Salon colourists mix permanent dye by shaking a capped bottle by hand. It takes a minute of a busy person's time, the result varies, and a loose cap ruins clothes. A small group of salons wants a countertop machine that shakes one capped bottle for them, fully enclosed, and in view of the client from the front and above, because the mixing is part of the visit.

Staff often load it in wet gloves. Nobody may be able to touch moving parts. Dye, peroxide and ammonia will be spilt inside, and the machine is wiped down daily. It stands on an ordinary counter beside other equipment.

| Need | Target or limit |
|---|---|
| Volume | 40 machines a year |
| Bottle | one, 150 ml, 50 mm across, 125 mm high over its cap; rated load 0.3 kg |
| Shaking | up to 500 cycles a minute; each end of the bottle travels at least 40 mm |
| Duty | 30 one-minute runs a day, 300 days a year, 5 years |
| Room on the counter | within a 400 mm circle, open or shut, without the mains lead; at most 600 mm high |
| Mass | at most 20 kg |
| Access | opening at least 200 mm wide and 180 mm high |
| Opened while running | still within 0.2 s, even with one fault in the door's sensing |
| Spill | a full bottle emptied inside must not reach the electrics |
| Supply | 230 V, 100 W, detachable lead to IEC 60320 C13 |
| Cost | parts and assembly at most £3,000 each; all tooling at most £2,000 |

The designer's answer:

**What 500 shakes a minute costs**

The duty comes to 30 × 500 × 300 × 5 = 22.5 million cycles, so everything that reverses must be sized for endurance. At 500 a minute the crank turns at 52.4 rad/s.

The obvious motion is a straight slide. For 40 mm of travel its crank throws 20 mm, and the acceleration is 0.020 × 52.4² = 55 m/s². With about 1 kg of holder and bottle, that puts 55 N into the counter, alternating 8 times a second, and the slides would have to live among dye. An orbit on twin cranks has the same unbalanced mass and a second driven shaft.

I rock the bottle about its middle instead. The mass stays nearly still and only the ends travel. A 5 mm crank throw, a 155 mm rod and a 13 mm rocker radius, with the shafts 154 mm apart, give 45.6° of swing. The bottle sits a little off centre, so its nearer end is 58.7 mm from the axis and travels 2 × 58.7 × sin 22.8° = 45 mm.

**Rod, shafts and motor**

I estimate the inertia of canister, lid, rocker and bottle at 0.0019 kg m². At the worse end of the swing the rod's lever is 13 × sin 60° = 11.3 mm. The torque there is 0.0019 × 0.005 × 52.4² × 160 / 155 / 0.0113 = 2.38 N m, so the rod carries 2.38 / 0.0113 = 211 N. The shafts give a little, so I allow 265 N until it is measured. The force peaks at the ends of the stroke, where the crank has no lever, so the crank needs only about half of 211 N × 5 mm, or 0.5 N m.

A gearmotor straight on the crankshaft would have fewer pieces, but the reversing rod load would go into the gearhead's own bearing and teeth. I put a 60 W, 24 V gearmotor between the two shafts and drive the crank by a toothed belt, 24 to 48 teeth. Its 0.54 N m at 1,000 rpm become about 1 N m at 500 rpm, about twice the need. At a 2 N m peak the belt pulls 2 / 0.0382 = 52 N, and the gearhead feels only that and the belt's preload.

Each shaft is stainless steel, 12 mm across in its bearings, and runs in two bought flange units, one on each face of a box column. The rod's mid-plane is 50 mm ahead of the middle of the front race. At 265 N the 11 mm waist behind that race sees 10.4 N m over a section modulus of 131 mm³, or 80 MPa. The rod is 30 × 10 mm aluminium with five 17 mm holes; its weakest section, across an eye, has about 108 mm², so it runs at 2.5 MPa. The holes keep it light: at about 0.13 kg on a 5 mm throw it shakes the mast with under 2 N, and I need no counterweight.

The crank pin sits in a T-slot, so a fitter can set it up to 3 mm further out for thick mixes at 400 rpm. I estimate 550 N in the rod there, which takes the rocker shaft to about 165 MPa. Half of 550 N × 8 mm is 2.2 N m, over the drive's 2 N m peak, so that setting needs less throw or speed, and the shaft's notched fatigue strength worked out.

**A stiff mast**

The column is 80 × 45 × 3 mm box section. M10 bolts pass through both bearing units, and crush sleeves inside the box keep the walls from folding in. The column stands on an 8 mm plate, and four pillars tie that to a 5 mm steel floor.

Soft mounts are tempting. To isolate at 8.3 Hz they must resonate below 5.9 Hz, and would then sag 9.81 / (2π × 5.9)² = 7 mm under the machine's weight. So the mast is bolted down solid and the machine stands on hard rubber feet. I expect it to sway at 22 to 26 Hz, which passes on 1.1 to 1.2 times the shaking.

**Getting a hand in**

Even over the least opening, 200 mm wide, a hinged door would swing out to some 340 mm from the machine's axis, and the brief allows 200. My door is a rolled frame with a clear pane that slides round inside the rear wall, in acetal grooves above and below. It leaves an opening about 250 mm wide and 225 mm high. A clear half-sphere closes the top and clears the column's cap by 3.8 mm.

The bottle lies in an open-sided canister between foam pads that are squeezed 2.5 mm in all. An over-centre latch shuts the lid.

Two separate contacts watch the door: a lever switch, and a reed sensor that sees a magnet on the frame. Each feeds its own relay, and the relays are in series, so either one cuts the drive and drops a power-off brake. The brake's 0.14 N m becomes 1.1 N m at the crank. I estimate a stop in 0.08 s, about a third of a turn.

**Keeping dye off the supply**

Supply, driver and board lie on the floor, under a sealed deck. Foam seals the deck's edge and the column. An O-ring, squeezed 24%, seals the guide ring to the drum. Spilt dye runs into a gutter round the deck and leaves through a 6 mm tube in front, away from the mains. The lit disc and the steel disc above it come off with four screws for washing, and those screws go into blind spacers, so the deck stays tight without them.

The gearmotor's tail stands 34 mm out of the column's back, above the deck, and bare it would have its brake and lead in the splash. A cup milled from aluminium goes over both. Two M3 screws hold its lugs down on the column, which squeezes the foam under its rim from 3 mm to 2. It leaves room for the 1.5 mm that the motor can move either way to tension the belt.

**Forty a year**

The tooling limit rules out moulded or cast housings. Drum and rear wall are one laser-cut 304 sheet, 1.2 mm, rolled and welded. Guide ring and rim are routed from acetal sheet, plates, deck and hatch are laser-cut, and the mechanism is mostly turned and milled from 6061 and 303 bar. Only the dome needs a forming tool; the curved panes are bent over simple forms. Bearings, belt, latch, handle, supply and driver are stock items.

**Wires, assembly and service**

No wire reaches a moving link. Motor, index and cap-light leads run down inside the column, past tubes that guard the shafts, to plugs behind a side hatch. Above the deck nothing carries more than 24 V.

The base is wired while open. The mast is built on the bench: each pair of bearing units is lined up on a plain 12 mm bar before its nuts are tightened, then come motor and cup, crank, belt, rocker and canister. The mast drops into the drum, and door, rim and dome close it. The belt is changed and tensioned through the door.

**Against the brief**

- Volume: met; nothing needs a production mould.
- Bottle and load: met, 50 × 125 mm with 1.5 mm of room all round; the drive is sized with 0.3 kg.
- Shaking: travel met, 45 mm against 40 at the nearer end; 500 a minute met on torque, 1 N m against 0.5.
- Duty: to be tested; 80 MPa at the rocker shaft's waist as delivered. The crankshaft's waist also has a 4 mm pocket for its index magnet, which is the notch to watch; the stress there must be worked out.
- Size: met, within 400 and 600 mm. The handle reaches 171.5 mm from the axis, a 343 mm circle, and the height is 529 mm with the tray under it.
- Mass: met on estimate, 15 to 17 kg, and 0.7 kg for the tray, against 20.
- Access: met, about 250 × 225 mm for 200 × 180.
- Stopping: to be tested with either contact bridged; 0.08 s estimated, 0.2 allowed.
- Spill: to be tested; the supply lies under the sealed deck, and the gearmotor's tail under its cup, on foam squeezed by 1 mm of its 3. Before release the motor's heat under the cup must be checked, and then comes the test with a full bottle. The drain empties under the machine, so a shallow tray of 1 mm steel, 330 mm across, comes with it; 150 ml lies 1.8 mm deep there. The model doesn't show the tray yet.
- Supply: 230 V and the inlet met; 100 W to be tested. At the drive's rated 3.5 A the 24 V side alone takes 94 W, though shaking should need much less; the driver's current limit must hold the inlet under 100 W.
- Cost: not costed; parts, assembly and tooling must be priced. Sheet, bar, stock bearings and one forming tool serve it.
- View: met. The canister swings 181 to 300 mm up; the pane is clear from 165 to 341 mm, and so is the dome above.
- Wet gloves and wiping: to be tested, on handle and new latch; bare aluminium must be soaked in dye, peroxide and ammonia, and coated if it suffers.
- Counter: to be tested; what shakes the equipment beside it isn't worked out.

Two weak spots must go before release, because a bottle that gets out while shaking could crack the acrylic in front of the client. Until then full enclosure is not met. The latch has no safety catch; it must be exchanged for one that has, and that wet gloves can work. A lid left open clears the disc by about 9 mm, but meets it and stalls the drive once the crank pin is set more than about 1 mm further out. The drive must not reach shaking speed until the lid is sensed shut and latched. Two things are still to be worked out: which latch with a catch suits the 63 mm tube and clears all round it through the swing, and how a sensor on the frame can tell a latched lid from a loose one, as no wire reaches the canister. The model has neither yet.

Two more stay open. After an emergency stop the canister rests where it is, and needs a fresh start to park mouth up; the salons have still to say if that will do. The dome is drawn 2.6 mm thick, but 4 mm sheet blown to twice its area averages 2 mm, so it needs thicker sheet, proved on the first piece.

design.py (build123d, millimetres) builds the pieces and their assembly, and ends with product, the parts list, where each made piece names the folder of its shop programs. Its other words: bodies: what moves as one, the first standing still; joins: how the copies of a body hold; joints: a tree, each at 0 in the pose drawn; stops: copies that meet at the end of a range; loops: pins that close a linkage; couples: gears, screws, belts and cables; followers: pushed along until they touch; cables: drawn only; order: each copy with the way it comes from, and how far; show: about six seconds of the product at work; beside: lies by the product; in_place: wound, tied or threaded where it sits; yearly: how many are made in a year; spec: the ratings, loads, sizes and flows of such a product; drives: what moves each axis; tools: tool points with their payload; tolerances: datums, sizes and fits that matter, by piece. Part 1 of 4:

FILE: design.py
"""Enclosed hair dye mixer: a crank and rocker that shakes one bottle under a clear dome."""

from functools import cache
from math import acos, asin, atan2, cos, degrees, dist, hypot, radians, sin, sqrt, tan

from build123d import *


# Azimuths count from the front (-y) toward +x; heights are above the table.

# Floor and pillars; the mast is bolted down solid, so that it sways at about three times the crank's top speed
FOOT_D, FOOT_H, FOOT_STUD, FOOT_R = 30, 10, 10, 128
FLOOR_D, FLOOR_T = 297, 5
FLOOR_Z = FOOT_H + FLOOR_T
EARS, EAR_W, WEEP_D = (90, 200, 320), 12, 10  # the shell stands on the ears, and fits only one way round
PILLAR_FLATS, PILLAR_L, PILLAR_R, PILLAR_THREAD = 17, 97, 106, 15
PLATE_D, PLATE_T = 234, 8
PLATE_Z = FLOOR_Z + PILLAR_L
PLATE_WINDOW, PLATE_WINDOW_AT, PLATE_WAY_D = (110, 90), (0, -33), 14
BLOCK_W, BLOCK_DEEP, BLOCK_H = 26, 13, 10
BLOCK_PITCH, BLOCK_R, BLOCK_LEAD = 15, 142, 1

# Drum and rear wall, in one sheet
SHEET, SHELL_EDGE = 1.2, 0.2
DRUM_R, DRUM_Z, DECK_Z = 150, 13, 150
WALL_R = DRUM_R - SHEET
WALL_ARC = (103, 257)
SEAM_AT = 101  # the shell's weld
LOW_SCREWS, TOP_SCREWS = range(0, 360, 60), range(0, 360, 72)
LOW_SCREW_Z, TOP_SCREW_Z = FLOOR_Z + BLOCK_H / 2, 140
VENTS, VENT_L, VENT_H = range(18, 360, 36), 43, 3
BUTTON_Z, BUTTON_D = 83, 22  # 22 mm panel cut-out, IEC 60947-5-1
INLET_Z, INLET_CUT, INLET_PITCH = 70, (27.5, 47.5), 67  # IEC 60320 C14 module
WINDOW_Z, WINDOW_SIZE = 286, (62, 18)
COVER_T, COVER_SPAN, COVER_Z = 3, 29, (263, 301)  # behind the rear wall
COVER_SCREWS, COVER_SCREW_Z = (172.5, 187.5), 271
HATCH_AT, HATCH_Z, HATCH_OPENING = 270, 68, (46, 84)  # degrees wide and mm high; the mast's leads are plugged in here
HATCH_SPAN, HATCH_H, HATCH_SCREW_PITCH = 56, 102, (52, 64)
HATCH_VENTS, HATCH_VENT_Z = range(254, 287, 4), 62  # air comes in low and leaves by the drum's vents

# Guide ring, rim and dome
RING_R, RING_BORE_R, RING_Z = WALL_R - 0.15, 128, 134
RING_H, RING_THREAD = 15, 13
TRIM_R, TRIM_T, TRIM_SCREW_R = 139, 3, 133.5
DOOR_R, DOOR_T = 144.5, 2
GROOVE_R, GROOVE_W, GROOVE_DEEP = DOOR_R - DOOR_T / 2, DOOR_T + 1.5, 5
REBATE_R, REBATE_Z, RING_CORNER = TRIM_R + 0.3, DECK_Z - TRIM_T - RING_Z, 4
VENT_POCKET, VENT_POCKET_R, VENT_POCKET_H = (VENT_L, 20), 148, 8
SEAL_BORE, SEAL_CORD, SEAL_Z = 293, 2.5, 11.9  # an O-ring, squeezed 24%, seals the ring to the shell above vents and screws
SEAL_GROOVE_R, SEAL_GROOVE_W, RING_LEAD = WALL_R - 1.9, 3.2, 1
MOUTH_LEAD, MOUTH_ANGLE = 1.2, 30  # the O-ring's lead-in inside the drum's mouth, twice as long as the squeeze
MOUTH_ARC, MOUTH_FLARE = (WALL_ARC[1], WALL_ARC[0] + 360), MOUTH_LEAD * tan(radians(MOUTH_ANGLE))
GUTTER_R, GUTTER_Z = 121, 5  # spilt dye runs off the deck into the gutter round it
LEDGE_R, LEDGE_H, LUG_D = 109, 9, 16  # the ring reaches under the deck's gasket
CHANNELS, CHANNEL_W, CHANNEL_ENDS = range(36, 360, 72), 6, (RING_BORE_R - 3, GROOVE_R - 2)  # they drain the door's groove into the gutter
DRAIN_AT, DRAIN_D, DRAIN_BORE, DRAIN_L = 20, 7, 6, 132  # the gutter empties under the floor
RIM_R, RIM_BORE_R, RIM_Z = 157, 137, 375
RIM_T, RIM_GROOVE = 6, 4
BAND_BORE_R, BAND_T, BAND_EDGE = 149.3, 1.5, 0.3
RIM_SCREWS, RIM_SCREW_R = range(0, 360, 36), 153
BRACKETS, BRACKET_W, BRACKET_T, BRACKET_H = range(108, 253, 36), 20, 6, 20
BRACKET_PITCH, BRACKET_SCREW_Z, BRACKET_THREAD = 11, 363, 10
DOME_R, DOME_H = 148.5, 146
DOME_SHEET, DOME_T = 4, 2.6  # before and after forming
DOME_SPACER, DOME_NOTCH, DOME_GASKET_T = (3.2, 6, 4), 10, 2  # the screws draw the band down on spacers; only the gasket presses on the acrylic
BAND_Z = RIM_Z + RIM_T + DOME_SPACER[2]
DOME_Z = BAND_Z - DOME_T

# Sliding door, as it stands open
POST_AT, POST_W, POST_T, POST_SCREW_Z = 108, 20, 10, (179, 197)
POST_R = sqrt(WALL_R**2 - (POST_W / 2) ** 2) - POST_T
POST_Z, POST_ARC = RING_Z + RING_H + 1.5, degrees(asin(POST_W / 2 / (DOOR_R - DOOR_T)))
DOOR_TRAVEL = 132
DOOR_ARC, DOOR_Z = (POST_AT + POST_ARC, POST_AT - POST_ARC + 360 - DOOR_TRAVEL), (RING_Z + RING_H - GROOVE_DEEP, RIM_Z + 3)
DOOR_END = 25  # the ends, which the rolls leave flat, stay out of the grooves
PANE_T, PANE_LAP, PANE_EDGE, PANE_HOLE = 3, 8, 7, 5.6
PANE_R = DOOR_R - DOOR_T - PANE_T
PANE_GAP = 1  # the pane passes over the trim ring, wherever the door lies in its groove
PANE_SCREW_ARC, PANE_SCREW_Z, PANE_COLUMNS, PANE_ROWS = (149, 293), (157, 349), 8, 5
PANE_NUT_FLATS, PANE_NUT_H, PANE_NUT_NECK = 8, 3, (5, PANE_T + 0.2)  # the neck takes the screw's pull, and leaves the acrylic free
HANDLE_AT, HANDLE_Z, HANDLE_L = 313, 239, 105
HANDLE_OUT, HANDLE_PITCH = 27, 96
SHELF_Z, SHELF_T, SHELF_W = 158, 2, 24
SHELF_L, SHELF_LEG_W, SHELF_LEG_H = 33, 16, 47
SHELF_PAD = (SHELF_W, SHELF_L - 3 * SHELF_T, 2)
SWITCH_SIZE, SWITCH_OUT, SWITCH_HOLES = (15.9, 27.8, 10.3), 18, ((-5.15, 11.1), (5.15, -11.1))  # V3 miniature switch
SWITCH_PIVOT, SWITCH_STROKE = (-9.75, -10), 10  # the door pushes the lever's tip 6 mm
NOTCH_Z, NOTCH_H, NOTCH_DEEP = SHELF_Z + SHELF_T + SWITCH_SIZE[2] / 2, 8, 3
GUARD_AT, GUARD_D, GUARD_L, GUARD_DEEP = 252, 5, 25, 5.5  # a reed contact under the groove sees the shut door's magnet
GUARD_THREAD, DOOR_MAGNET, DOOR_MAGNET_Z = 6.8, (15, 6, 2), 153
GUARD_HOLE_DEEP = 8.2  # drilled flat, so that the groove's floor stays tight over it
CATCH_D, CATCH_L, CATCH_BALL_D, CATCH_STROKE = 12, 22, 8, 2.5
CATCH_GAP, CATCH_BEHIND, CATCH_Z, CATCH_NUT_H = 1, 2.6, 363, 10  # a sprung ball drops behind the shut door's edge
CATCH_AT = DOOR_ARC[0] + DOOR_TRAVEL - degrees(CATCH_BEHIND / DOOR_R)

# Deck and lit disc
DECK_D, DECK_T, DECK_SCREW_R = 2 * GUTTER_R, 5, 103
SPACER_D, SPACER_NECK_D = 14, 8  # the guide ring lies on their shoulders
SPACER_L, SPACER_SHOULDER = (z - PLATE_Z - PLATE_T for z in (DECK_Z - DECK_T, RING_Z))
GASKET_T, GASKET_SQUEEZE, COLUMN_GAP = DECK_T, 0.3, 3  # foam round column and motor
DECK_GASKET_T, DECK_GASKET_W = 3, 11  # squeezed to 2 on the ring's ledge
DECK_SOCKET_AT, DECK_SOCKET_D, DECK_SOCKET_H, SWITCH_PLUG_H = (0, 100), 12, 3, 20  # for the door switch's lead, behind the column
LIGHT_D, LIGHT_T, LIGHT_GAP, LIGHT_BORE = 204, 5, 3, 41
DISC_D, DISC_T, DISC_SCREW_PITCH = 202, 1.5, (50, 42)
DOT_D, DOT_R, DOT_PLACES, DOT_ARC = 5, 92, 34, 146
GLOW_D = 4  # light leaves the disc through a hole under each dot
LAMP_D, LAMP_H, LAMP_BORE = 34, LIGHT_GAP + LIGHT_T - 0.2, 9  # a strip round this hub shines into the edge of the disc's bore
LAMP_SPIGOT, LAMP_SEAT, LAMP_NOTCH = 14, 14.3, (4, 5)
LAMP_LEAD_D, LAMP_LEADS_APART, POTTING_H = 1.2, (2.2, 1.4, 0.6), LAMP_H - LAMP_NOTCH[1]  # resin fills the hub's bore round the leads, up to the notch
BOSS_D, BOSS_SHANK, BOSS_THREAD = 12, (8, 10), 7  # the disc's screws go into blind spacers, so the deck stays tight with the discs out
STRIP_L, STRIP_W, STRIP_T = 100, 4, 2

# Column and cap
COLUMN_W, COLUMN_DEEP, COLUMN_WALL = 80, 45, 3
COLUMN_CORNER, COLUMN_Y, COLUMN_TOP = 1.5, 40, 460
COLUMN_Z, COLUMN_MID, COLUMN_BACK = PLATE_Z + PLATE_T, COLUMN_Y + COLUMN_DEEP / 2, COLUMN_Y + COLUMN_DEEP
SOCKET_W, SOCKET_DEEP = COLUMN_W - 2 * COLUMN_WALL, COLUMN_DEEP - 2 * COLUMN_WALL
STUB_H, STUB_BOLT_PITCH, STUB_DOWEL_PITCH, STUB_SIDE_PITCH = 25, (54, 22), 60, 38
STUB_SIDE_Z, STUB_THREAD, STUB_SIDE_THREAD = 13, 15, 13
STUB_SIZE, STUB_CORNER, STUB_LEAD = (SOCKET_W - 0.5, SOCKET_DEEP - 0.3), 3, 1
DOWEL_D, CABLE_WAY_D, STUB_WAY_D, GROMMET_BORE, GROMMET_LIP = 5, 24, 27, 20, 1
DOWEL_FIT, DOWEL_SLOT_L, DOWEL_SLOT_DEEP = DOWEL_D + 0.02, 7, 9  # one dowel places the foot; the other only clocks it, in a slot
SHAFT_WAY_D, SHAFT_GUARD = 16, (12.03, 15.97, COLUMN_DEEP - 1)  # tubes keep the cables off the shafts, and pilot the bar on which the bearing units are set
SLEEVE_D, SLEEVE_BORE, SLEEVE_L = 19, 10.5, COLUMN_DEEP - COLUMN_WALL
SPIGOT_D, SPIGOT_L, SPIGOT_PLAY = 13, COLUMN_WALL - 0.5, 0.02  # each sleeve ends within the column's faces, on which the bearing units lie
MOTOR_WAY_D, MOTOR_WINDOW_D, BELT_ADJUST = 53, 63, 3
MOUNT_RUN_OUTS = (0, 0, 4, 4)  # the slots of the mount's two lower screws run on into the gearhead's, and leave no skin there
MOTOR_LEAD_D, MOTOR_LEAD_AT, MOTOR_LEAD_WAY = 7, (33, 225), 12  # the lead leaves forward, through a notch in the window
CAP_SIDE, CAP_RISE = 17, 16
CAP_PLUG, CAP_WALL, CAP_SCREW_PITCH = 16, 4, 40
CAP_SCREW_DOWN, CAP_SCREW_HOLE = 8, 4
CAP_R = ((COLUMN_W / 2) ** 2 + CAP_RISE**2) / (2 * CAP_RISE)
CAP_TRIM_T, CAP_TRIM_ARC, CAP_TRIM_SCREW_ARC, CAP_TRIM_SCREW_PITCH = 3, 42, 36, 29
CAP_TRIM_W = COLUMN_DEEP - 3  # it ends short of the cap's back, clear of the dome
CAP_LIGHT_L, CAP_LIGHT_DOWN, SENSOR_L = 26, 3, 58
CAP_WAY_D = 8  # it passes the light's plug, JST PH with two poles
SENSOR_GAP, BRIDGE_H = 2.5, 10

# Drive
UPPER_Z, LOWER_Z = 394, 240
MOTOR_X, MOTOR_Z = 4, 319  # centres 75 apart, for a 335 mm belt
SHAFT_D, SHAFT_PLAY, SHAFT_END_Y = 12, 0.01, 121
SHAFT_FLAT, ROCKER_FLAT, MAGNET_POCKET = 0.5, 14, (4.1, 4)
WAIST_D, WAIST_L, WAIST_LEAD, WAIST_Z = 11, COLUMN_DEEP + 1, 1.8, SHAFT_END_Y - COLUMN_MID  # between its bearings each shaft runs clear of its guard
FLANGE_BOLT, FLANGE_T, FLANGE_H = (27, 36), 11, 25.5  # UCFL201, bolt centres 90
FLANGE_D, FLANGE_EAR_D, FLANGE_HOLE = 60, 23, 12  # plain holes for M10, as sold
RACE_D, RACE_L, RACE_OUT = 29, 31, 33.3  # UC201 insert
MOUNT_D, MOUNT_L, STEADY_AT, STEADY_Z = 72, 32, -25, 11
MOUNT_WALL, MOUNT_PCD, MOUNT_WAY_D = 6, 62, 18
MOUNT_ANGLES, MOUNT_COUNTERBORE = (30, 160, 225, 315), (8, 4.4)  # where a key passes belt and rod from the door
CLAMP_T, CLAMP_BORE, CLAMP_FLAT = 5, 54, 32  # the ring in the column that these screws draw up
GEARBOX_D, GEARBOX_L, MOTOR_D, MOTOR_L, BRAKE_L = 52, 48, 56, 43, 14
HOOD_R, HOOD_LEAD_R, HOOD_WALL, HOOD_DEEP = 32, 9, 2.5, 38.5  # a cup over the motor's tail and lead, with room to tension the belt
HOOD_GAP = 2  # the lugs rest on the column, and so squeeze the 3 mm foam to this
HOOD_LUG_R, HOOD_LUG_T, HOOD_SCREWS_AT = 4.5, 5, ((39, 45), (49, 225))
PILOT_D, PILOT_H, MOTOR_PCD, MOTOR_SHAFT_L = 32, 2, 40, 28  # face of a 52 mm planetary gearhead
MOUNT_BORE, MOUNT_PILOT, MOUNT_PILOT_DEEP = GEARBOX_D + 0.5, PILOT_D + 0.05, PILOT_H + 0.2
BELT_PITCH, BELT_W, BELT_BACK, BELT_LINE = 5, 9, 1.7, 0.57  # HTD 5M
BIG_TEETH, SMALL_TEETH = 48, 24
TOOTH_DEEP, TOOTH_ROOT, TOOTH_FLANK, TOOTH_TIP = 2.2, 1.6, 6, 0.48  # HTD 5M groove
BIG_R, SMALL_R = (teeth * BELT_PITCH / radians(360) - BELT_LINE for teeth in (BIG_TEETH, SMALL_TEETH))
PULLEY_Y, PULLEY_W, PULLEY_PCD = 6, 11, 48
PULLEY_BOSS_D, PULLEY_BOSS_L = 20, COLUMN_Y - RACE_OUT - PULLEY_Y  # it stops on the bearing's race
HEAD_D, HEAD_NIP, PULLEY_PRESS = 20, 0.04, 0.03  # the pulley is pressed on, and its screws clamp the shaft's head against the disc
KEY_W, KEY_L, KEY_SEAT = 4, 8, 2.5  # DIN 6885 key
KEY_WAY, KEY_WAY_W = 7.8, KEY_W + 0.04  # D10

# Crank, rod and rocker
DISC_OD, CRANK_T, CRANK_BEVEL = 72, 17, 1.5
CRANK_BORE_DEEP, CRANK_THREAD = 3, 11
CRANK_Y = PULLEY_Y - PULLEY_W - CRANK_T
THROW, ROD_L, ROCKER_R, CRANK_ANGLE = 5, 155, 13, 112
SLOT_W, SLOT_LIP, SLOT_UNDER_W, SLOT_DEEP = 8.5, 4, 13.5, 13
SLOT_NUT = (20, 13, 8)
SLOT_START = THROW + 0.2  # the nut goes home against the slot's end, so the throw is found again after a belt change
ROD_W, ROD_T, ROD_EYE_D = 30, 10, 36
ROD_BLEND, ROD_GAP = 12, 1
ROD_HOLE_D, ROD_HOLE_PITCH, ROD_HOLES, ROD_SHOULDER_D = 17, 20.5, 5, 22
BEARING_BORE, BEARING_D, BEARING_W = 10, 26, 8  # 6000-2RS
COLLAR_D, COLLAR_T = 14, ROD_GAP + ROD_T - BEARING_W
CRANK_BUSH_L, CRANK_BUSH_BORE = COLLAR_T + BEARING_W - 0.2, 8.1
HUB_T, HUB_BOSS_D, HUB_BOSS_L = 10, 30, 16
HUB_BORE_DEEP, HUB_SET_Z, HUB_PIN_DEEP = 22, (4.5, 11.5), 7
HUB_PRESS = 0.04  # the shaft is pressed into the hub, so that the rod can't rock one on the other; the set screws secure it
WEB_R, WEB_W, WEB_ARC = 27, 12, (180, 270)
WEB_SCREWS, WEB_H, WEB_THREAD = (180, 225, 270), ROD_T + 2 * ROD_GAP, 12
CRADLE_T, CRADLE_BOSS_D, CRADLE_H, CRADLE_PIN_DEEP = 6, 52, 15, 5
CRADLE_Y = CRANK_Y - WEB_H
LOWER_SHAFT_Y = CRANK_Y + HUB_T + HUB_BOSS_L - HUB_BORE_DEEP
CRANK_PIN = (THROW * cos(radians(CRANK_ANGLE)), UPPER_Z + THROW * sin(radians(CRANK_ANGLE)))
SPAN = dist(CRANK_PIN, (0, LOWER_Z))
TILT = degrees(atan2(CRANK_PIN[1] - LOWER_Z, CRANK_PIN[0]) - acos((SPAN**2 + ROCKER_R**2 - ROD_L**2) / (2 * SPAN * ROCKER_R)))
ROCKER_PIN = (ROCKER_R * cos(radians(TILT)), LOWER_Z + ROCKER_R * sin(radians(TILT)))
ROD_ANGLE = degrees(atan2(CRANK_PIN[1] - ROCKER_PIN[1], CRANK_PIN[0] - ROCKER_PIN[0]))

# Canister: x runs toward the mouth, y is up, z is toward the door
CAN_D, CAN_BORE, CAN_BOTTOM = 63, 53, -69
CAN_MOUTH, CAN_Y = 58, -77
CAN_R = CAN_D / 2
SCOOP_FLOOR, SCOOP_X, SCOOP_R = 21, (-36, 26), 14
GRIP_SIZE, GRIP_CORNER = (87, 36), 12  # the scoops' openings are trimmed square, to a land of 1.5 or more for the fingers
SIGHT_W, SIGHT_X, CAN_SCREWS_X = 16, (-32, 1), (-18, -2)
END_T, END_PCD, END_THREAD, PAD_D = 3, 58, 7, 50
PAD_T, PAD_HOLE, PAD_RECESS, PAD_SUNK = 4, 34, 50.5, 2  # a bottle squeezes the two pads by 2.5 in all
LID_T, LID_CHAMFER, PAD_CHAMFER, LID_OPEN = 11, 1.5, 1.2, 95
HINGE_Z, HINGE_R, HINGE_PIN_D = -36, 4, 3
HINGE_BORE, LEAF_W = 3.05, 12
TONGUE_Z, TONGUE_SLOT = -25.3, LEAF_W + 0.2
TONGUE_FLOOR = -24  # the tongue's slot opens into the pad's recess over its whole width, behind the pad
LEAF_T, LEAF_SCREWS_Z = 5, (-20, -11)  # on the back of the lid
FORK_W, FORK_GAP, FORK_X, FORK_TOP = 20, LEAF_W + 0.2, 41, -41  # behind the canister
FORK_FLAT, FORK_SCREW_X, FORK_SCREW_PITCH = -30.7, 46, 8
FORK_STOP = (HINGE_R + (FORK_TOP - HINGE_Z) * cos(radians(LID_OPEN))) / sin(radians(LID_OPEN))
LEVER_PIVOT, LOOP_PIVOT, LOOP_L = (53, 37.5), (41.5, 34.5), 26.5  # shut, the loop lies 3 past centre
LOOP_W, LOOP_WIRE, LEVER_END = 19, 2.2, 22
LATCH_SCREW_X, LATCH_SCREW_ARC, KEEPER_SCREW_X = 38, 27, 6
KEEPER_SCREW_ARC, KEEPER_THREAD = 32, 6
LID_GAP = 1.5  # the latched lid lies parallel to the mouth and this far off it; passing centre draws the keeper in by 0.7 of the 1.6 that it can go
LID_HOME = LID_OPEN + degrees(atan2(LID_GAP, CAN_R - LID_CHAMFER - HINGE_Z))
PLUNGER_D, PLUNGER_L, PLUNGER_COLLAR = 4, 10.7, (4.6, 0.9)  # GN 614.4; two in the lid keep the latch taut, with or without a bottle
PLUNGER_PIN, PLUNGER_STROKE = (2.8, 5), 2.7  # pressed in 1.2 when latched and 1.8 at centre
PLUNGER_R, PLUNGER_ARC, PLUNGER_SPOT = 28.3, 15, 4.7
PLUNGER_HOLE = 4.1  # it is set in retaining compound, and its collar takes the thrust

# Electrics on the floor
SUPPLY_SIZE, SUPPLY_X, SUPPLY_PITCH, SUPPLY_STEP = (159, 97, 30), 46, 78, (14, 12)
DRIVER_SIZE, DRIVER_X, DRIVER_PITCH = (60, 96, 22), -76, 80
DRIVER_SOCKET, DRIVER_SOCKET_Y, DRIVER_STRIP = (6, 18, 10), 28, (9, 56, 15)  # the motor's socket faces the hatch
BOARD_SIZE, BOARD_T, BOARD_X = (76, 124), 1.6, -84
BOARD_PITCH, BOARD_HOLE, BOARD_UP = (67, 115), 3.2, 30
EARTH_AT = (25, 108)
SHELL_EARTH, HATCH_EARTH = (160, 55), (HATCH_AT, 100)  # azimuth and height of their own studs
TAG_T, TAG_L, TAG_D, TAG_WASHER = 0.8, 14, 4, 0.5  # ring terminals and their serrated washers
PLUG_H = 7  # the leads leave their plugs this high above the board
PLUGS = {"supply": (28, 46), "drive": (28, 6), "command": (19, -17), "button": (12, -56), "brake": (-31, 40), "index": (-33, 22), "cap light": (-33, 10), "door": (-33, -1), "guard": (-33, -13), "deck light": (-33, -24)}

# Bottles
BOTTLE_D, BOTTLE_H, BOTTLE_NECK = 50, 125, 28
BOTTLE_CAP_D, BOTTLE_CAP_H, BOTTLE_SHOULDER = 32, 12, (72, 102)
BOTTLES = {"Yellow": (112, -158), "Blue": (170, -143), "Pink": (168, -85)}

# Fits and edges
PRESS, PIN_PRESS = 0.02, 0.04  # seats of bearings and m6 dowels are this much under; the turned rocker pin is this much over
ACETAL_PRESS = 0.1  # what is pressed into the guide ring is this much larger than its hole
BEVEL, EDGE, LEAD_IN = 0.8, 0.5, 0.4  # chamfers on discs and shafts, on other edges, and at the mouths of seats

# ISO metric threads: pitch and clearance hole
PITCH = {2.5: 0.45, 3: 0.5, 4: 0.7, 5: 0.8, 6: 1.0, 8: 1.25, 10: 1.5, 12: 1.75}
CLEAR = {2.5: 2.9, 3: 3.4, 4: 4.5, 5: 5.5, 6: 6.6, 8: 9, 12: 13}
SUNK_D = {3: 6.72, 4: 8.96, 5: 11.2}  # ISO 10642 heads
CLINCH_HOLE, CLINCH_D, CLINCH_H = 5.4, 7.9, 2  # self-clinching nut M4

UP = (Align.CENTER, Align.CENTER, Align.MIN)
DOWN = (Align.CENTER, Align.CENTER, Align.MAX)
CUT = Mode.SUBTRACT


def polar(radius, angle):
    return radius * cos(radians(angle)), radius * sin(radians(angle))


def around(radius, azimuth):
    return polar(radius, azimuth - 90)


def grid(width, depth, x=0, y=0):
    return [(x + i * width / 2, y + j * depth / 2) for i in (-1, 1) for j in (-1, 1)]


def spread(first, last, count):
    return [first + k * (last - first) / (count - 1) for k in range(count)]


def arc_of(length, radius):
    return degrees(length / radius)


def radial(azimuth, radius, z):
    """A frame on the drum: x along the arc, y up, z outward."""
    return Rot(0, 0, azimuth) * Pos(0, -radius, z) * Rot(90, 0, 0)


def meridian(azimuth):
    """A plane through the drum's axis: x outward, y up."""
    return Plane((0, 0, 0), x_dir=around(1, azimuth), z_dir=around(1, azimuth - 90))


def facing(x, y, z, turn=0):
    """A frame whose z points to the front, turned anticlockwise as seen from there."""
    return Pos(x, y, z) * Rot(90, 0, 0) * Rot(0, 0, turn)


def rim_of(angle, radius, z):
    """A frame on a round piece's rim, with z outward."""
    return Rot(0, 0, angle) * Pos(radius, 0, z) * Rot(0, 90, 0)


def on_tube(x, angle, radius):
    """A frame on the canister or its lid, with z outward."""
    return Rot(angle, 0, 0) * Pos(x, 0, radius)


FLIP = Rot(180, 0, 0)

# Hole patterns that two pieces share
PILLARS, FEET = ([around(r, a) for a in range(45, 360, 90)] for r in (PILLAR_R, FOOT_R))
BLOCK_HOLES = [(x, -BLOCK_R) for x in (-BLOCK_PITCH / 2, BLOCK_PITCH / 2)]
BLOCK_SCREWS = [polar(hypot(x, y), degrees(atan2(y, x)) + a) for a in LOW_SCREWS for x, y in BLOCK_HOLES]
SUPPLY_SCREWS = [(SUPPLY_X + k * SUPPLY_PITCH / 2, 0) for k in (-1, 1)]
DRIVER_SCREWS = [(DRIVER_X, k * DRIVER_PITCH / 2) for k in (-1, 1)]
BOARD_SCREWS = grid(*BOARD_PITCH, BOARD_X)
DECK_SCREWS = [around(DECK_SCREW_R, 22.5 + 45 * k) for k in range(8)]
DISC_SCREWS = grid(*DISC_SCREW_PITCH)
DOTS = [around(DOT_R, a) for a in (360 * (k + 0.5) / DOT_PLACES - 180 for k in range(DOT_PLACES)) if abs(a) < DOT_ARC]
TRIM_SCREWS = [around(TRIM_SCREW_R, a) for a in range(45, 360, 90)]
DRAIN, GUARD = around((GUTTER_R + RING_BORE_R) / 2, DRAIN_AT), around(GROOVE_R, GUARD_AT)
RING_SEATS = [radial(a, RING_R, TOP_SCREW_Z - RING_Z) for a in TOP_SCREWS]
RIM_BOLTS = [around(RIM_SCREW_R, a) for a in BRACKETS]
RIM_THREADS = [around(RIM_SCREW_R, a) for a in RIM_SCREWS if a not in BRACKETS]
RIM_HOLES = RIM_BOLTS + RIM_THREADS
STUB_BOLTS = grid(*STUB_BOLT_PITCH)
STUB_DOWELS = [(k * STUB_DOWEL_PITCH / 2, 0) for k in (-1, 1)]
STUB_SIDES = (-STUB_SIDE_PITCH / 2, STUB_SIDE_PITCH / 2)
STUB_SIDE_SEATS = [Rot(0, 0, a) * facing(x, -STUB_SIZE[1] / 2, STUB_SIDE_Z) for a in (0, 180) for x in STUB_SIDES]
FLANGE_BOLTS = [(k * FLANGE_BOLT[0], z + k * FLANGE_BOLT[1]) for z in (UPPER_Z, LOWER_Z) for k in (1, -1)]
MOUNT_SCREWS = [polar(MOUNT_PCD / 2, a) for a in MOUNT_ANGLES]
MOUNT_SLOTS = [((x, y + run_out / 2), BELT_ADJUST + run_out) for (x, y), run_out in zip(MOUNT_SCREWS, MOUNT_RUN_OUTS)]
MOTOR_SCREWS = [polar(MOTOR_PCD / 2, a) for a in range(0, 360, 90)]
MOTOR_LEAD = polar(*MOTOR_LEAD_AT)
HOOD_SCREWS = [polar(*place) for place in HOOD_SCREWS_AT]
PULLEY_SCREWS = [polar(PULLEY_PCD / 2, a) for a in range(45, 360, 90)]
WEB_HOLES = [polar(WEB_R, a) for a in WEB_SCREWS]
END_SCREWS = [polar(END_PCD / 2, a) for a in range(45, 360, 90)]
END_SEATS = [Pos(CAN_BOTTOM, y, z) * Rot(0, -90, 0) for y, z in END_SCREWS]
PLUNGER_SEATS = [on_tube(0, k * PLUNGER_ARC, PLUNGER_R) * Rot(0, -90, 0) for k in (-1, 1)]
LEAF_SEATS = [Pos(LID_T, 0, z) * Rot(0, 90, 0) for z in LEAF_SCREWS_Z]
KEEPER_SEATS = [on_tube(KEEPER_SCREW_X, k * KEEPER_SCREW_ARC, CAN_R) for k in (-1, 1)]
CAP_SCREWS_X = (-CAP_SCREW_PITCH / 2, CAP_SCREW_PITCH / 2)
CAP_CENTRE_Z = CAP_SIDE + CAP_RISE - CAP_R
CAP_TRIM_HOLES = [Pos(0, j * CAP_TRIM_SCREW_PITCH / 2, CAP_CENTRE_Z) * Rot(0, i * CAP_TRIM_SCREW_ARC, 0) * Pos(0, 0, CAP_R + CAP_TRIM_T) for i in (-1, 1) for j in (-1, 1)]
BRACKET_HOLES = (-BRACKET_PITCH / 2, BRACKET_PITCH / 2)
BRACKET_SEAT = facing(0, RIM_Z - BRACKET_SCREW_Z, RIM_SCREW_R - DRUM_R) * FLIP
FORK_HOLES = (-FORK_SCREW_PITCH / 2, FORK_SCREW_PITCH / 2)
PANE_SCREWS = [(a, z) for i, a in enumerate(spread(*PANE_SCREW_ARC, PANE_COLUMNS)) for j, z in enumerate(spread(*PANE_SCREW_Z, PANE_ROWS)) if i in (0, PANE_COLUMNS - 1) or j in (0, PANE_ROWS - 1)]
HANDLE_HOLES = [(HANDLE_AT, HANDLE_Z + k * HANDLE_PITCH / 2) for k in (-1, 1)]
PANE_ARC = (PANE_SCREW_ARC[0] - arc_of(2 * PANE_EDGE, DOOR_R), PANE_SCREW_ARC[1] + arc_of(2 * PANE_EDGE, DOOR_R))
PANE_Z = (DECK_Z + PANE_GAP, PANE_SCREW_Z[1] + PANE_EDGE)
COVER_ARC = (180 - COVER_SPAN / 2, 180 + COVER_SPAN / 2)
HATCH_ARC, HATCH_HEIGHTS = (HATCH_AT - HATCH_SPAN / 2, HATCH_AT + HATCH_SPAN / 2), (HATCH_Z - HATCH_H / 2, HATCH_Z + HATCH_H / 2)
HATCH_SCREWS = grid(*HATCH_SCREW_PITCH, HATCH_AT, HATCH_Z)
# Windows of the rolled pieces: azimuth, height, degrees wide, mm high
VENT_SLOTS = [(a, TOP_SCREW_Z, arc_of(VENT_L, DRUM_R), VENT_H) for a in VENTS]
EAR_NOTCHES = [(a, DRUM_Z, arc_of(EAR_W + 0.5, DRUM_R), 2 * (FLOOR_Z - DRUM_Z)) for a in EARS]
SHELL_WINDOWS = [*VENT_SLOTS, *EAR_NOTCHES, (180, INLET_Z, arc_of(INLET_CUT[0] + 0.5, DRUM_R), INLET_CUT[1]), (HATCH_AT, HATCH_Z, *HATCH_OPENING), (180, WINDOW_Z, arc_of(WINDOW_SIZE[0], WALL_R), WINDOW_SIZE[1])]
HATCH_WINDOWS = [(a, HATCH_VENT_Z, arc_of(VENT_H, DRUM_R), VENT_L) for a in HATCH_VENTS]
DOOR_CORNERS = [(a, z, 2 * arc_of(DOOR_END, DOOR_R), 2 * (abs(z - mouth) + 0.5)) for a in DOOR_ARC for z, mouth in zip(DOOR_Z, (RING_Z + RING_H, RIM_Z))]
DOOR_WINDOWS = [*DOOR_CORNERS, (sum(PANE_SCREW_ARC) / 2, sum(PANE_SCREW_Z) / 2, PANE_SCREW_ARC[1] - PANE_SCREW_ARC[0] - arc_of(2 * PANE_LAP, DOOR_R), PANE_SCREW_Z[1] - PANE_SCREW_Z[0] - 2 * PANE_LAP)]
# Round holes of the rolled pieces: azimuth, height, diameter
DRUM_HOLES = [*((a, LOW_SCREW_Z, CLEAR[4]) for a in LOW_SCREWS), *((a, TOP_SCREW_Z, CLEAR[4]) for a in TOP_SCREWS), (0, BUTTON_Z, BUTTON_D + 0.3), *((180, INLET_Z + k * INLET_PITCH / 2, CLEAR[3]) for k in (-1, 1)), *((a, z, CLINCH_HOLE) for a, z in HATCH_SCREWS), (*SHELL_EARTH, CLEAR[4])]
WALL_HOLES = [*((POST_AT, z, CLEAR[4]) for z in POST_SCREW_Z), *((a, COVER_SCREW_Z, CLEAR[3]) for a in COVER_SCREWS), (CATCH_AT, CATCH_Z, CLEAR[CATCH_D]), *((a + arc_of(x, WALL_R), BRACKET_SCREW_Z, CLEAR[3] + 0.2) for a in BRACKETS for x in BRACKET_HOLES)]
HATCH_HOLES = [(a, z, CLEAR[4]) for a, z in (*HATCH_SCREWS, HATCH_EARTH)]
COVER_HOLES = [(a, COVER_SCREW_Z, PANE_HOLE) for a in COVER_SCREWS]
DOOR_HOLES = [*((a, z, CLEAR[3]) for a, z in PANE_SCREWS), *((a, z, CLEAR[4]) for a, z in HANDLE_HOLES)]
PANE_HOLES = [(a, z, PANE_HOLE) for a, z in PANE_SCREWS]


# Features that many pieces share. The holes work at the current locations, down from their z = 0.


def hole(d, depth):
    Cylinder(d / 2, depth, align=DOWN, mode=CUT)


def blind_thread(d, depth):
    """A blind thread, drilled three pitches deeper."""
    hole(d, depth)
    hole(d - PITCH[d], depth + 3 * PITCH[d])


def sunk_hole(d, depth):
    hole(CLEAR[d], depth)
    Cone(CLEAR[d] / 2, SUNK_D[d] / 2, (SUNK_D[d] - CLEAR[d]) / 2, align=DOWN, mode=CUT)


def band(inner, outer, heights, arc=(0, 360), mode=Mode.ADD):
    """A curved wall about the drum's axis."""
    with BuildSketch(meridian(arc[0])) as section:
        with Locations((inner, heights[0])):
            Rectangle(outer - inner, heights[1] - heights[0], align=Align.MIN)
    revolve(section.sketch, Axis.Z, arc[1] - arc[0], mode=mode)


def pierce(holes, radius):
    for azimuth, z, d in holes:
        with Locations(radial(azimuth, radius + 1, z)):
            hole(d, 6)


def cut_out(windows, radius):
    for azimuth, z, arc, height in windows:
        band(radius - 5, radius + 1, (z - height / 2, z + height / 2), (azimuth - arc / 2, azimuth + arc / 2), CUT)


def turned(points, mode=Mode.ADD):
    """A solid of revolution from (radius, z) corners."""
    with BuildSketch(Plane.XZ) as section:
        Polygon(*points, align=None)
    revolve(section.sketch, Axis.Z, mode=mode)


def wrapped(first, r1, second, r2, mode=Mode.ADD):
    """Two circles and the straight runs between them."""
    way = degrees(atan2(second[1] - first[1], second[0] - first[0]))
    side = degrees(acos((r1 - r2) / dist(first, second)))
    corners = [Vector(c) + Vector(polar(r, way + k * side)) for c, r, k in ((first, r1, -1), (second, r2, -1), (second, r2, 1), (first, r1, 1))]
    Polygon(*corners, align=None, mode=mode)
    for centre, radius in ((first, r1), (second, r2)):
        with Locations(centre):
            Circle(radius, mode=mode)


def toothed(radius, teeth):
    """A pulley's outline: grooves with a round root, flared flanks and rounded tips."""
    with BuildSketch(mode=Mode.PRIVATE) as groove:
        wrapped((0, 0), TOOTH_ROOT, (3, 0), TOOTH_ROOT + 3 * sin(radians(TOOTH_FLANK)))
    with BuildSketch() as wheel:
        Circle(radius)
        with PolarLocations(radius - TOOTH_DEEP + TOOTH_ROOT, teeth):
            add(groove.sketch, mode=CUT)
        fillet(corners_on(wheel, radius), TOOTH_TIP)
    return wheel.sketch


def corners_on(sketch, radius):
    return sketch.vertices().filter_by(lambda v: abs(hypot(v.X, v.Y) - radius) < 1e-3)


def rims(part, radius):
    return part.edges().filter_by(GeomType.CIRCLE).filter_by(lambda e: abs(e.radius - radius) < 1e-3)


def hexagon(flats, height, z=0, mode=Mode.ADD):
    with BuildSketch(Plane.XY.offset(z)) as section:
        RegularPolygon(flats / 2, 6, major_radius=False)
    extrude(section.sketch, height, mode=mode)


# Base


def make_floor():
    with BuildPart() as floor:
        with BuildSketch():
            Circle(FLOOR_D / 2)
            with Locations(*[Rot(0, 0, a) for a in EARS]):
                Rectangle(EAR_W, DRUM_R, align=(Align.CENTER, Align.MAX))
        extrude(amount=FLOOR_T)
        for places, d in ((PILLARS, CLEAR[6]), (FEET, 6), ([*BLOCK_SCREWS, *DRIVER_SCREWS, EARTH_AT], CLEAR[4]), (SUPPLY_SCREWS, CLEAR[3]), (BOARD_SCREWS, 3), ([DRAIN, (0, COLUMN_MID)], WEEP_D)):
            with Locations(*places):
                Hole(d / 2)
    return floor.part


def make_shell_block():
    with BuildPart() as block:
        with BuildSketch():
            Circle(RING_R)
            with Locations((0, BLOCK_DEEP - RING_R)):
                Rectangle(BLOCK_W, 2 * BLOCK_DEEP, align=(Align.CENTER, Align.MAX), mode=Mode.INTERSECT)
        extrude(amount=BLOCK_H)
        fillet(block.edges().filter_by(Axis.Z), 1.5)
        chamfer(block.edges().group_by(Axis.Z)[-1], BLOCK_LEAD)
        with Locations(*BLOCK_HOLES):
            Hole(4 / 2)
        with Locations(radial(0, RING_R, BLOCK_H / 2)):
            hole(4, BLOCK_DEEP)
    return block.part


def make_pillar():
    with BuildPart() as pillar:
        hexagon(PILLAR_FLATS, PILLAR_L)
        with Locations(Pos(0, 0, PILLAR_L), FLIP):
            blind_thread(6, PILLAR_THREAD)
    return pillar.part


def make_base_shell():
    with BuildPart() as shell:
        band(WALL_R, DRUM_R, (DRUM_Z, DECK_Z))
        band(WALL_R, DRUM_R, (DECK_Z, RIM_Z), WALL_ARC)
        with BuildSketch(meridian(MOUTH_ARC[0])):  # the O-ring's lead-in
            Polygon((WALL_R, DECK_Z - MOUTH_LEAD), (WALL_R + MOUTH_FLARE, DECK_Z), (WALL_R, DECK_Z), align=None)
        revolve(axis=Axis.Z, revolution_arc=MOUTH_ARC[1] - MOUTH_ARC[0], mode=CUT)
        cut_out(SHELL_WINDOWS, DRUM_R)
        outside = shell.faces().filter_by(GeomType.CYLINDER).filter_by(lambda f: abs(f.radius - DRUM_R) < 1e-3).edges()
        cut_edges = shell.faces().filter_by(GeomType.PLANE).edges()
        wall_sides = cut_edges.filter_by(Axis.Z).filter_by(lambda e: e.length > RIM_Z - DECK_Z - 1)
        chamfer([e for e in cut_edges if e in outside or e in wall_sides], SHELL_EDGE)  # the edges that hands and the O-ring meet
        pierce(DRUM_HOLES + WALL_HOLES, DRUM_R)
    return shell.part


def make_hatch():
    with BuildPart() as hatch:
        band(DRUM_R, DRUM_R + SHEET, HATCH_HEIGHTS, HATCH_ARC)
        cut_out(HATCH_WINDOWS, DRUM_R + SHEET)
        pierce(HATCH_HOLES, DRUM_R + SHEET)
    return hatch.part


def door_groove(mouth, floor):
    """The door's track, with a lead-in on both lips."""
    lip = mouth + (EDGE if floor > mouth else -EDGE)
    inner, outer = GROOVE_R - GROOVE_W / 2, GROOVE_R + GROOVE_W / 2
    turned([(inner - EDGE, mouth), (inner, lip), (inner, floor), (outer, floor), (outer, lip), (outer + EDGE, mouth)], mode=CUT)


def make_guide_ring():
    with BuildPart() as ring:
        with BuildSketch() as plan:
            Circle(RING_R)
            Circle(LEDGE_R, mode=CUT)
            with Locations(*DECK_SCREWS):
                Circle(LUG_D / 2)
            fillet(corners_on(plan, LEDGE_R).filter_by(lambda v: abs(v.Y) > 1), RING_CORNER)
        extrude(amount=RING_H)
        chamfer(rims(ring, RING_R).sort_by(Axis.Z)[0], RING_LEAD)
        for inner, outer, floor in ((0, REBATE_R, REBATE_Z), (0, RING_BORE_R, LEDGE_H), (GUTTER_R, RING_BORE_R, GUTTER_Z)):
            band(inner, outer, (floor, RING_H), mode=CUT)
        band(SEAL_GROOVE_R, DRUM_R, (SEAL_Z - SEAL_GROOVE_W / 2, SEAL_Z + SEAL_GROOVE_W / 2), mode=CUT)
        door_groove(RING_H, RING_H - GROOVE_DEEP)
        with BuildSketch(Plane.XY.offset(RING_H)):
            with Locations(*[Rot(0, 0, a) * Pos(0, -sum(CHANNEL_ENDS) / 2) for a in CHANNELS]):
                SlotCenterToCenter(CHANNEL_ENDS[1] - CHANNEL_ENDS[0], CHANNEL_W, rotation=90)
        extrude(amount=-GROOVE_DEEP, mode=CUT)
        with BuildSketch():  # each vent breathes into the base
            with Locations(*[Rot(0, 0, a) * Pos(0, -VENT_POCKET_R) for a in VENTS]):
                RectangleRounded(*VENT_POCKET, RING_CORNER)
        extrude(amount=VENT_POCKET_H, mode=CUT)
        for places, d in ((TRIM_SCREWS, CLEAR[3]), (DECK_SCREWS, SPACER_NECK_D), ([DRAIN], DRAIN_D - ACETAL_PRESS)):
            with Locations(*places):
                Hole(d / 2)
        with Locations(Pos(*GUARD) * FLIP):
            hole(GUARD_D, GUARD_THREAD)
            hole(GUARD_D - PITCH[GUARD_D], GUARD_HOLE_DEEP)
        with Locations(*RING_SEATS):
            blind_thread(4, RING_THREAD)
    return ring.part


def make_drain_tube():
    with BuildPart() as tube:
        band(DRAIN_BORE / 2, DRAIN_D / 2, (0, DRAIN_L))
    return tube.part


def make_trim_ring():
    with BuildPart() as ring:
        band(RING_BORE_R, TRIM_R, (0, TRIM_T))
        with Locations(*TRIM_SCREWS):
            Hole(3 / 2)
    return ring.part


# Plate, deck and lit disc


def column_cut(play, mode=CUT):
    with Locations((0, COLUMN_MID)):
        RectangleRounded(COLUMN_W + 2 * play, COLUMN_DEEP + 2 * play, max(play, 0) + 0.5, mode=mode)


def column_slot(play):
    """Open to the rear, so that a disc lifts off its hub and slides out through the door."""
    half, flare = COLUMN_W / 2 + play, LIGHT_D / 2 - COLUMN_BACK
    column_cut(play)
    Polygon((half, COLUMN_MID), (half, COLUMN_BACK), (half + flare, LIGHT_D / 2), (-half - flare, LIGHT_D / 2), (-half, COLUMN_BACK), (-half, COLUMN_MID), align=None, mode=CUT)


def make_mechanism_plate():
    with BuildPart() as plate:
        with BuildSketch():
            Circle(PLATE_D / 2)
            with Locations(PLATE_WINDOW_AT):
                RectangleRounded(*PLATE_WINDOW, 15, mode=CUT)
        extrude(amount=PLATE_T)
        for places, d in ((PILLARS, CLEAR[6]), (DECK_SCREWS, 4), ([DECK_SOCKET_AT], PLATE_WAY_D)):
            with Locations(*places):
                Hole(d / 2)
        for places, d in ((STUB_BOLTS, CLEAR[6]), (STUB_DOWELS, DOWEL_D - PRESS), ([(0, 0)], CABLE_WAY_D)):
            with Locations((0, COLUMN_MID)), Locations(*places):
                Hole(d / 2)
    return plate.part


def make_deck_spacer():
    neck = (SPACER_NECK_D + ACETAL_PRESS) / 2
    with BuildPart() as spacer:
        Cylinder(neck, SPACER_L, align=UP)
        chamfer(spacer.edges().sort_by(Axis.Z)[-1], EDGE)
        Cylinder(SPACER_D / 2, SPACER_SHOULDER, align=UP)
        Hole(CLEAR[4] / 2)
    return spacer.part

def make_deck():
    with BuildPart() as deck:
        with BuildSketch():
            Circle(DECK_D / 2)
            column_cut(COLUMN_GAP)
        extrude(amount=DECK_T)
        with Locations((0, 0, DECK_T)):
            with Locations(*DECK_SCREWS):
                sunk_hole(4, DECK_T)
            for places, d in ((DISC_SCREWS, BOSS_SHANK[0]), ([(0, 0)], LAMP_SEAT), ([DECK_SOCKET_AT], DECK_SOCKET_D)):
                with Locations(*places):
                    hole(d, DECK_T)
    return deck.part


def make_deck_gasket():
    with BuildPart() as gasket:
        band(GUTTER_R - DECK_GASKET_W, GUTTER_R, (0, DECK_GASKET_T))
    return gasket.part


def make_column_gasket():
    with BuildPart() as gasket:
        with BuildSketch():
            column_cut(COLUMN_GAP, Mode.ADD)
            column_cut(COLUMN_GAP - COLUMN_GAP / (1 - GASKET_SQUEEZE))
        extrude(amount=GASKET_T)
    return gasket.part


def make_light_hub():
    width, depth = LAMP_NOTCH
    with BuildPart() as hub:
        Cylinder(LAMP_SPIGOT / 2, DECK_T, align=DOWN)
        Cylinder(LAMP_D / 2, LAMP_H, align=UP)
        ends = hub.edges().filter_by(GeomType.CIRCLE).sort_by(Axis.Z)
        chamfer([ends[0], ends[-1]], EDGE)
        Hole(LAMP_BORE / 2)
        with Locations((0, 0, LAMP_H)):  # the strip's leads lie in this notch
            Box(width, LAMP_D, depth, align=(Align.CENTER, Align.MIN, Align.MAX), mode=CUT)
    return hub.part


def make_disc_spacer():
    d, length = BOSS_SHANK
    with BuildPart() as spacer:
        Cylinder((d + PIN_PRESS) / 2, length, align=DOWN)
        Cylinder(BOSS_D / 2, LIGHT_GAP, align=UP)
        ends = spacer.edges().filter_by(GeomType.CIRCLE).sort_by(Axis.Z)
        chamfer([ends[0], ends[-1]], EDGE)
        with Locations((0, 0, LIGHT_GAP)):
            blind_thread(5, BOSS_THREAD)
    return spacer.part


def make_light_disc():
    with BuildPart() as disc:
        with BuildSketch():
            Circle(LIGHT_D / 2)
            column_slot(0.5)
            for places, d in (([(0, 0)], LIGHT_BORE), (DISC_SCREWS, CLEAR[5]), (DOTS, GLOW_D)):
                with Locations(*places):
                    Circle(d / 2, mode=CUT)
        extrude(amount=LIGHT_T)
    return disc.part


def make_top_disc():
    with BuildPart() as disc:
        with BuildSketch():
            Circle(DISC_D / 2)
            column_slot(2.5)
            with Locations(*DISC_SCREWS):
                Circle(CLEAR[5] / 2, mode=CUT)
            with Locations(*DOTS):
                Circle(DOT_D / 2, mode=CUT)
        extrude(amount=DISC_T)
    return disc.part


# Column


def make_column_foot():
    with BuildPart() as foot:
        with BuildSketch():
            RectangleRounded(*STUB_SIZE, STUB_CORNER)
        extrude(amount=STUB_H)
        chamfer(foot.edges().group_by(Axis.Z)[-1], STUB_LEAD)
        with Locations((0, 0, STUB_H)):
            hole(STUB_WAY_D, STUB_H)
        chamfer(rims(foot, STUB_WAY_D / 2).sort_by(Axis.Z)[-1], STUB_LEAD)
        with Locations(FLIP):
            with Locations(*STUB_BOLTS):
                blind_thread(6, STUB_THREAD)
            with Locations(STUB_DOWELS[0]):
                hole(DOWEL_FIT, STUB_H)
        with BuildSketch():
            with Locations(STUB_DOWELS[1]):
                SlotOverall(DOWEL_SLOT_L, DOWEL_FIT)
        extrude(amount=DOWEL_SLOT_DEEP, mode=CUT)
        with Locations(*STUB_SIDE_SEATS):
            blind_thread(6, STUB_SIDE_THREAD)
    return foot.part


def motor_window():
    Circle(MOTOR_WINDOW_D / 2)
    with Locations(MOTOR_LEAD):
        Circle(MOTOR_LEAD_WAY / 2)


def make_column():
    with BuildPart() as column:
        with BuildSketch():
            RectangleRounded(COLUMN_W, COLUMN_DEEP, COLUMN_CORNER)
            Rectangle(SOCKET_W, SOCKET_DEEP, mode=CUT)
        extrude(amount=COLUMN_TOP - COLUMN_Z)
        face = Plane((0, 0, -COLUMN_Z), x_dir=(1, 0, 0), z_dir=(0, -1, 0))
        with BuildSketch(face):  # through both walls
            with Locations((0, UPPER_Z), (0, LOWER_Z)):
                Circle(SHAFT_WAY_D / 2)
            with Locations(*FLANGE_BOLTS):
                Circle(SPIGOT_D / 2)
            with Locations(*[(x, COLUMN_Z + STUB_SIDE_Z) for x in STUB_SIDES]):
                Circle(CLEAR[6] / 2)
        extrude(amount=COLUMN_DEEP, both=True, mode=CUT)
        with BuildSketch(face):  # front wall: slots that tension the belt
            with Locations((MOTOR_X, MOTOR_Z)):
                SlotCenterToCenter(BELT_ADJUST, MOTOR_WAY_D, rotation=90)
                for middle, length in MOUNT_SLOTS:
                    with Locations(middle):
                        SlotCenterToCenter(length, CLEAR[4], rotation=90)
        extrude(amount=COLUMN_DEEP, mode=CUT)
        with BuildSketch(face):  # rear wall: the motor and the crush sleeves go in here
            with Locations((MOTOR_X, MOTOR_Z)):
                motor_window()
            with Locations(*FLANGE_BOLTS):
                Circle(SLEEVE_D / 2)
            with Locations((MOTOR_X, MOTOR_Z)), Locations(*HOOD_SCREWS):  # threads for the motor's cover
                Circle(3 / 2)
            with Locations(*[(x, COLUMN_TOP - CAP_SCREW_DOWN) for x in CAP_SCREWS_X]):
                Circle(CAP_SCREW_HOLE / 2)
        extrude(amount=-COLUMN_DEEP, mode=CUT)
    return column.part


def make_crush_sleeve():
    with BuildPart() as sleeve:
        Cylinder((SPIGOT_D - SPIGOT_PLAY) / 2, SPIGOT_L, align=DOWN)
        chamfer(sleeve.edges().sort_by(Axis.Z)[0], EDGE)
        Cylinder((SLEEVE_D - SPIGOT_PLAY) / 2, SLEEVE_L, align=UP)
        chamfer(rims(sleeve, (SLEEVE_D - SPIGOT_PLAY) / 2), EDGE)
        Hole(SLEEVE_BORE / 2)
    return sleeve.part


def make_shaft_guard():
    bore, outside, length = SHAFT_GUARD
    with BuildPart() as guard:
        band(bore / 2, outside / 2, (0, length))
        chamfer(guard.edges().filter_by(GeomType.CIRCLE), LEAD_IN)
    return guard.part


def make_motor_collar():
    gap = (MOTOR_WINDOW_D - MOTOR_D) / 2
    with BuildPart() as collar:
        with BuildSketch():
            motor_window()
            Circle(MOTOR_WINDOW_D / 2 - gap / (1 - GASKET_SQUEEZE), mode=CUT)
            with Locations(Rot(0, 0, MOTOR_LEAD_AT[1]) * Pos(MOTOR_LEAD_AT[0], 0)):  # the lead is pushed in through a slit
                Circle(MOTOR_LEAD_D / 2 - 0.5, mode=CUT)
                Rectangle(MOTOR_LEAD_WAY, 1, align=(Align.MAX, Align.CENTER), mode=CUT)
        extrude(amount=GASKET_T)
    return collar.part


def hood_outline(wall=0):
    """Round the motor's tail and its lead's outlet."""
    wrapped((0, 0), HOOD_R + wall, MOTOR_LEAD, HOOD_LEAD_R + wall)


def make_motor_cover():
    """z = 0 lies on the column's back, and the cup reaches toward -z."""
    with BuildPart() as cover:
        with BuildSketch():  # one bar makes both lugs
            wrapped(HOOD_SCREWS[0], HOOD_LUG_R, HOOD_SCREWS[1], HOOD_LUG_R)
        extrude(amount=-HOOD_LUG_T)
        for top, bottom, wall, mode in ((0, HOOD_GAP, HOOD_WALL, CUT), (HOOD_GAP, HOOD_DEEP, HOOD_WALL, Mode.ADD), (HOOD_GAP, HOOD_DEEP - HOOD_WALL, 0, CUT)):
            with BuildSketch(Plane.XY.offset(-top)):
                hood_outline(wall)
            extrude(amount=top - bottom, mode=mode)
        with Locations(*HOOD_SCREWS):
            Hole(CLEAR[3] / 2)
    return cover.part


def make_motor_cover_gasket():  # drawn as squeezed
    with BuildPart() as gasket:
        for wall, mode in ((HOOD_WALL, Mode.ADD), (0, CUT)):
            with BuildSketch():
                hood_outline(wall)
            extrude(amount=HOOD_GAP, mode=mode)
    return gasket.part


def make_cap():
    with BuildPart() as cap:
        with BuildSketch(Plane.XZ):
            with BuildLine():
                Polyline((-COLUMN_W / 2, CAP_SIDE), (-COLUMN_W / 2, 0), (COLUMN_W / 2, 0), (COLUMN_W / 2, CAP_SIDE))
                RadiusArc((-COLUMN_W / 2, CAP_SIDE), (COLUMN_W / 2, CAP_SIDE), CAP_R)
            make_face()
        extrude(amount=COLUMN_DEEP / 2, both=True)
        fillet(cap.edges().filter_by(Axis.Z), COLUMN_CORNER)
        with BuildSketch():  # the plug that stands in the column
            RectangleRounded(SOCKET_W - 0.5, SOCKET_DEEP - 0.5, 2)
        extrude(amount=-CAP_PLUG)
        chamfer(cap.edges().group_by(Axis.Z)[0], 1)
        with BuildSketch(Plane.XY.offset(-CAP_PLUG)):
            RectangleRounded(SOCKET_W - 6 * CAP_WALL + 2, SOCKET_DEEP - 2 * CAP_WALL, 3)
            with Locations(*[(x, SOCKET_DEEP / 2) for x in CAP_SCREWS_X]):
                RectangleRounded(12, 22, 2, mode=CUT)
        extrude(amount=CAP_PLUG + CAP_SIDE + CAP_WALL, mode=CUT)
        with Locations((0, 0, -CAP_PLUG)):  # the bridge that carries the index sensor
            Box(16, SOCKET_DEEP - CAP_WALL, BRIDGE_H, align=UP)
            Cylinder(8.5 / 2, BRIDGE_H, align=UP, mode=CUT)
        with Locations((0, 0, CAP_SIDE + CAP_RISE)):  # the light's pocket and its cable hole
            Box(11, CAP_LIGHT_L + 8, CAP_LIGHT_DOWN, align=DOWN, mode=CUT)
            with Locations((0, -CAP_LIGHT_L / 2 + 1)):
                hole(CAP_WAY_D, CAP_RISE)
        with Locations(*CAP_TRIM_HOLES):
            hole(2.3, 11)
        with Locations(*[facing(x, SOCKET_DEEP / 2, -CAP_SCREW_DOWN) * FLIP for x in CAP_SCREWS_X]):
            hole(2.8, 12)
    return cap.part


def make_cap_trim():
    with BuildPart() as trim:
        with BuildSketch(Plane.XZ.offset(COLUMN_DEEP / 2)):
            with BuildLine():
                inner = CenterArc((0, CAP_CENTRE_Z), CAP_R, 90 - CAP_TRIM_ARC, 2 * CAP_TRIM_ARC)
                outer = CenterArc((0, CAP_CENTRE_Z), CAP_R + CAP_TRIM_T, 90 - CAP_TRIM_ARC, 2 * CAP_TRIM_ARC)
                Line(inner @ 0, outer @ 0)
                Line(inner @ 1, outer @ 1)
            make_face()
        extrude(amount=CAP_TRIM_W, dir=(0, 1, 0))
        with Locations(*CAP_TRIM_HOLES):
            hole(CLEAR[3], CAP_TRIM_T + 1)
    return trim.part


# Drive


def make_motor_mount():
    with BuildPart() as mount:
        Cylinder(MOUNT_D / 2, MOUNT_L, align=UP)
        chamfer(rims(mount, MOUNT_D / 2), BEVEL)
        with Locations(FLIP):
            hole(MOUNT_BORE, MOUNT_L - MOUNT_WALL)
            chamfer(rims(mount, MOUNT_BORE / 2).sort_by(Axis.Z)[0], EDGE)
            hole(MOUNT_PILOT, MOUNT_L - MOUNT_WALL + MOUNT_PILOT_DEEP)
            hole(MOUNT_WAY_D, MOUNT_L)
        with Locations((0, 0, MOUNT_L)):
            with Locations(*MOTOR_SCREWS):
                sunk_hole(5, MOUNT_WALL)
            with Locations(*MOUNT_SCREWS):
                hole(CLEAR[4], MOUNT_L)
                hole(*MOUNT_COUNTERBORE)
        with Locations(rim_of(STEADY_AT, MOUNT_D / 2, STEADY_Z)):
            hole(6, MOUNT_D / 4)
    return mount.part


def make_clamp_ring():
    with BuildPart() as ring:
        with BuildSketch():
            Circle(MOUNT_D / 2)
            Circle(CLAMP_BORE / 2, mode=CUT)
            with Locations((CLAMP_FLAT, 0)):
                Rectangle(MOUNT_D, MOUNT_D, align=(Align.MIN, Align.CENTER), mode=CUT)
        extrude(amount=CLAMP_T)
        with Locations(*MOUNT_SCREWS):
            Hole(4 / 2)
    return ring.part


def plain_shaft(length):
    """Ground h6, for the bores of the flange units, with a waist between them."""
    Cylinder((SHAFT_D - SHAFT_PLAY) / 2, length, align=UP)
    rear, front = WAIST_Z - WAIST_L / 2, WAIST_Z + WAIST_L / 2
    turned([(SHAFT_D / 2, rear - WAIST_LEAD), (SHAFT_D / 2, front + WAIST_LEAD), (WAIST_D / 2, front), (WAIST_D / 2, rear)], mode=CUT)


def make_crankshaft():
    length = SHAFT_END_Y - PULLEY_Y
    with BuildPart() as shaft:
        plain_shaft(length)
        with Locations((0, 0, length)):
            Cylinder((SHAFT_D + PULLEY_PRESS) / 2, PULLEY_W, align=UP)
        with Locations((0, 0, length + PULLEY_W)):
            Cylinder((HEAD_D - SPIGOT_PLAY) / 2, CRANK_BORE_DEEP + HEAD_NIP, align=UP)
        ends = shaft.edges().filter_by(GeomType.CIRCLE).sort_by(Axis.Z)
        chamfer([ends[0], ends[-1]], BEVEL)
        with BuildSketch(Plane(rim_of(0, SHAFT_D / 2 - KEY_SEAT, length + PULLEY_W / 2))):
            SlotOverall(KEY_L, KEY_W)
        extrude(amount=KEY_W, mode=CUT)
        with Locations(rim_of(0, SHAFT_D / 2, WAIST_Z)):
            hole(*MAGNET_POCKET)
    return shaft.part


def make_crank_pulley():
    with BuildPart() as pulley:
        extrude(toothed(BIG_R, BIG_TEETH), PULLEY_W)
        Cylinder(PULLEY_BOSS_D / 2, PULLEY_BOSS_L, align=DOWN)
        Hole(SHAFT_D / 2)
        chamfer(rims(pulley, SHAFT_D / 2), LEAD_IN)
        Box(KEY_WAY, KEY_WAY_W, 2 * PULLEY_W, align=(Align.MIN, Align.CENTER, Align.CENTER), mode=CUT)
        with Locations(*PULLEY_SCREWS):
            Hole(CLEAR[5] / 2)
    return pulley.part
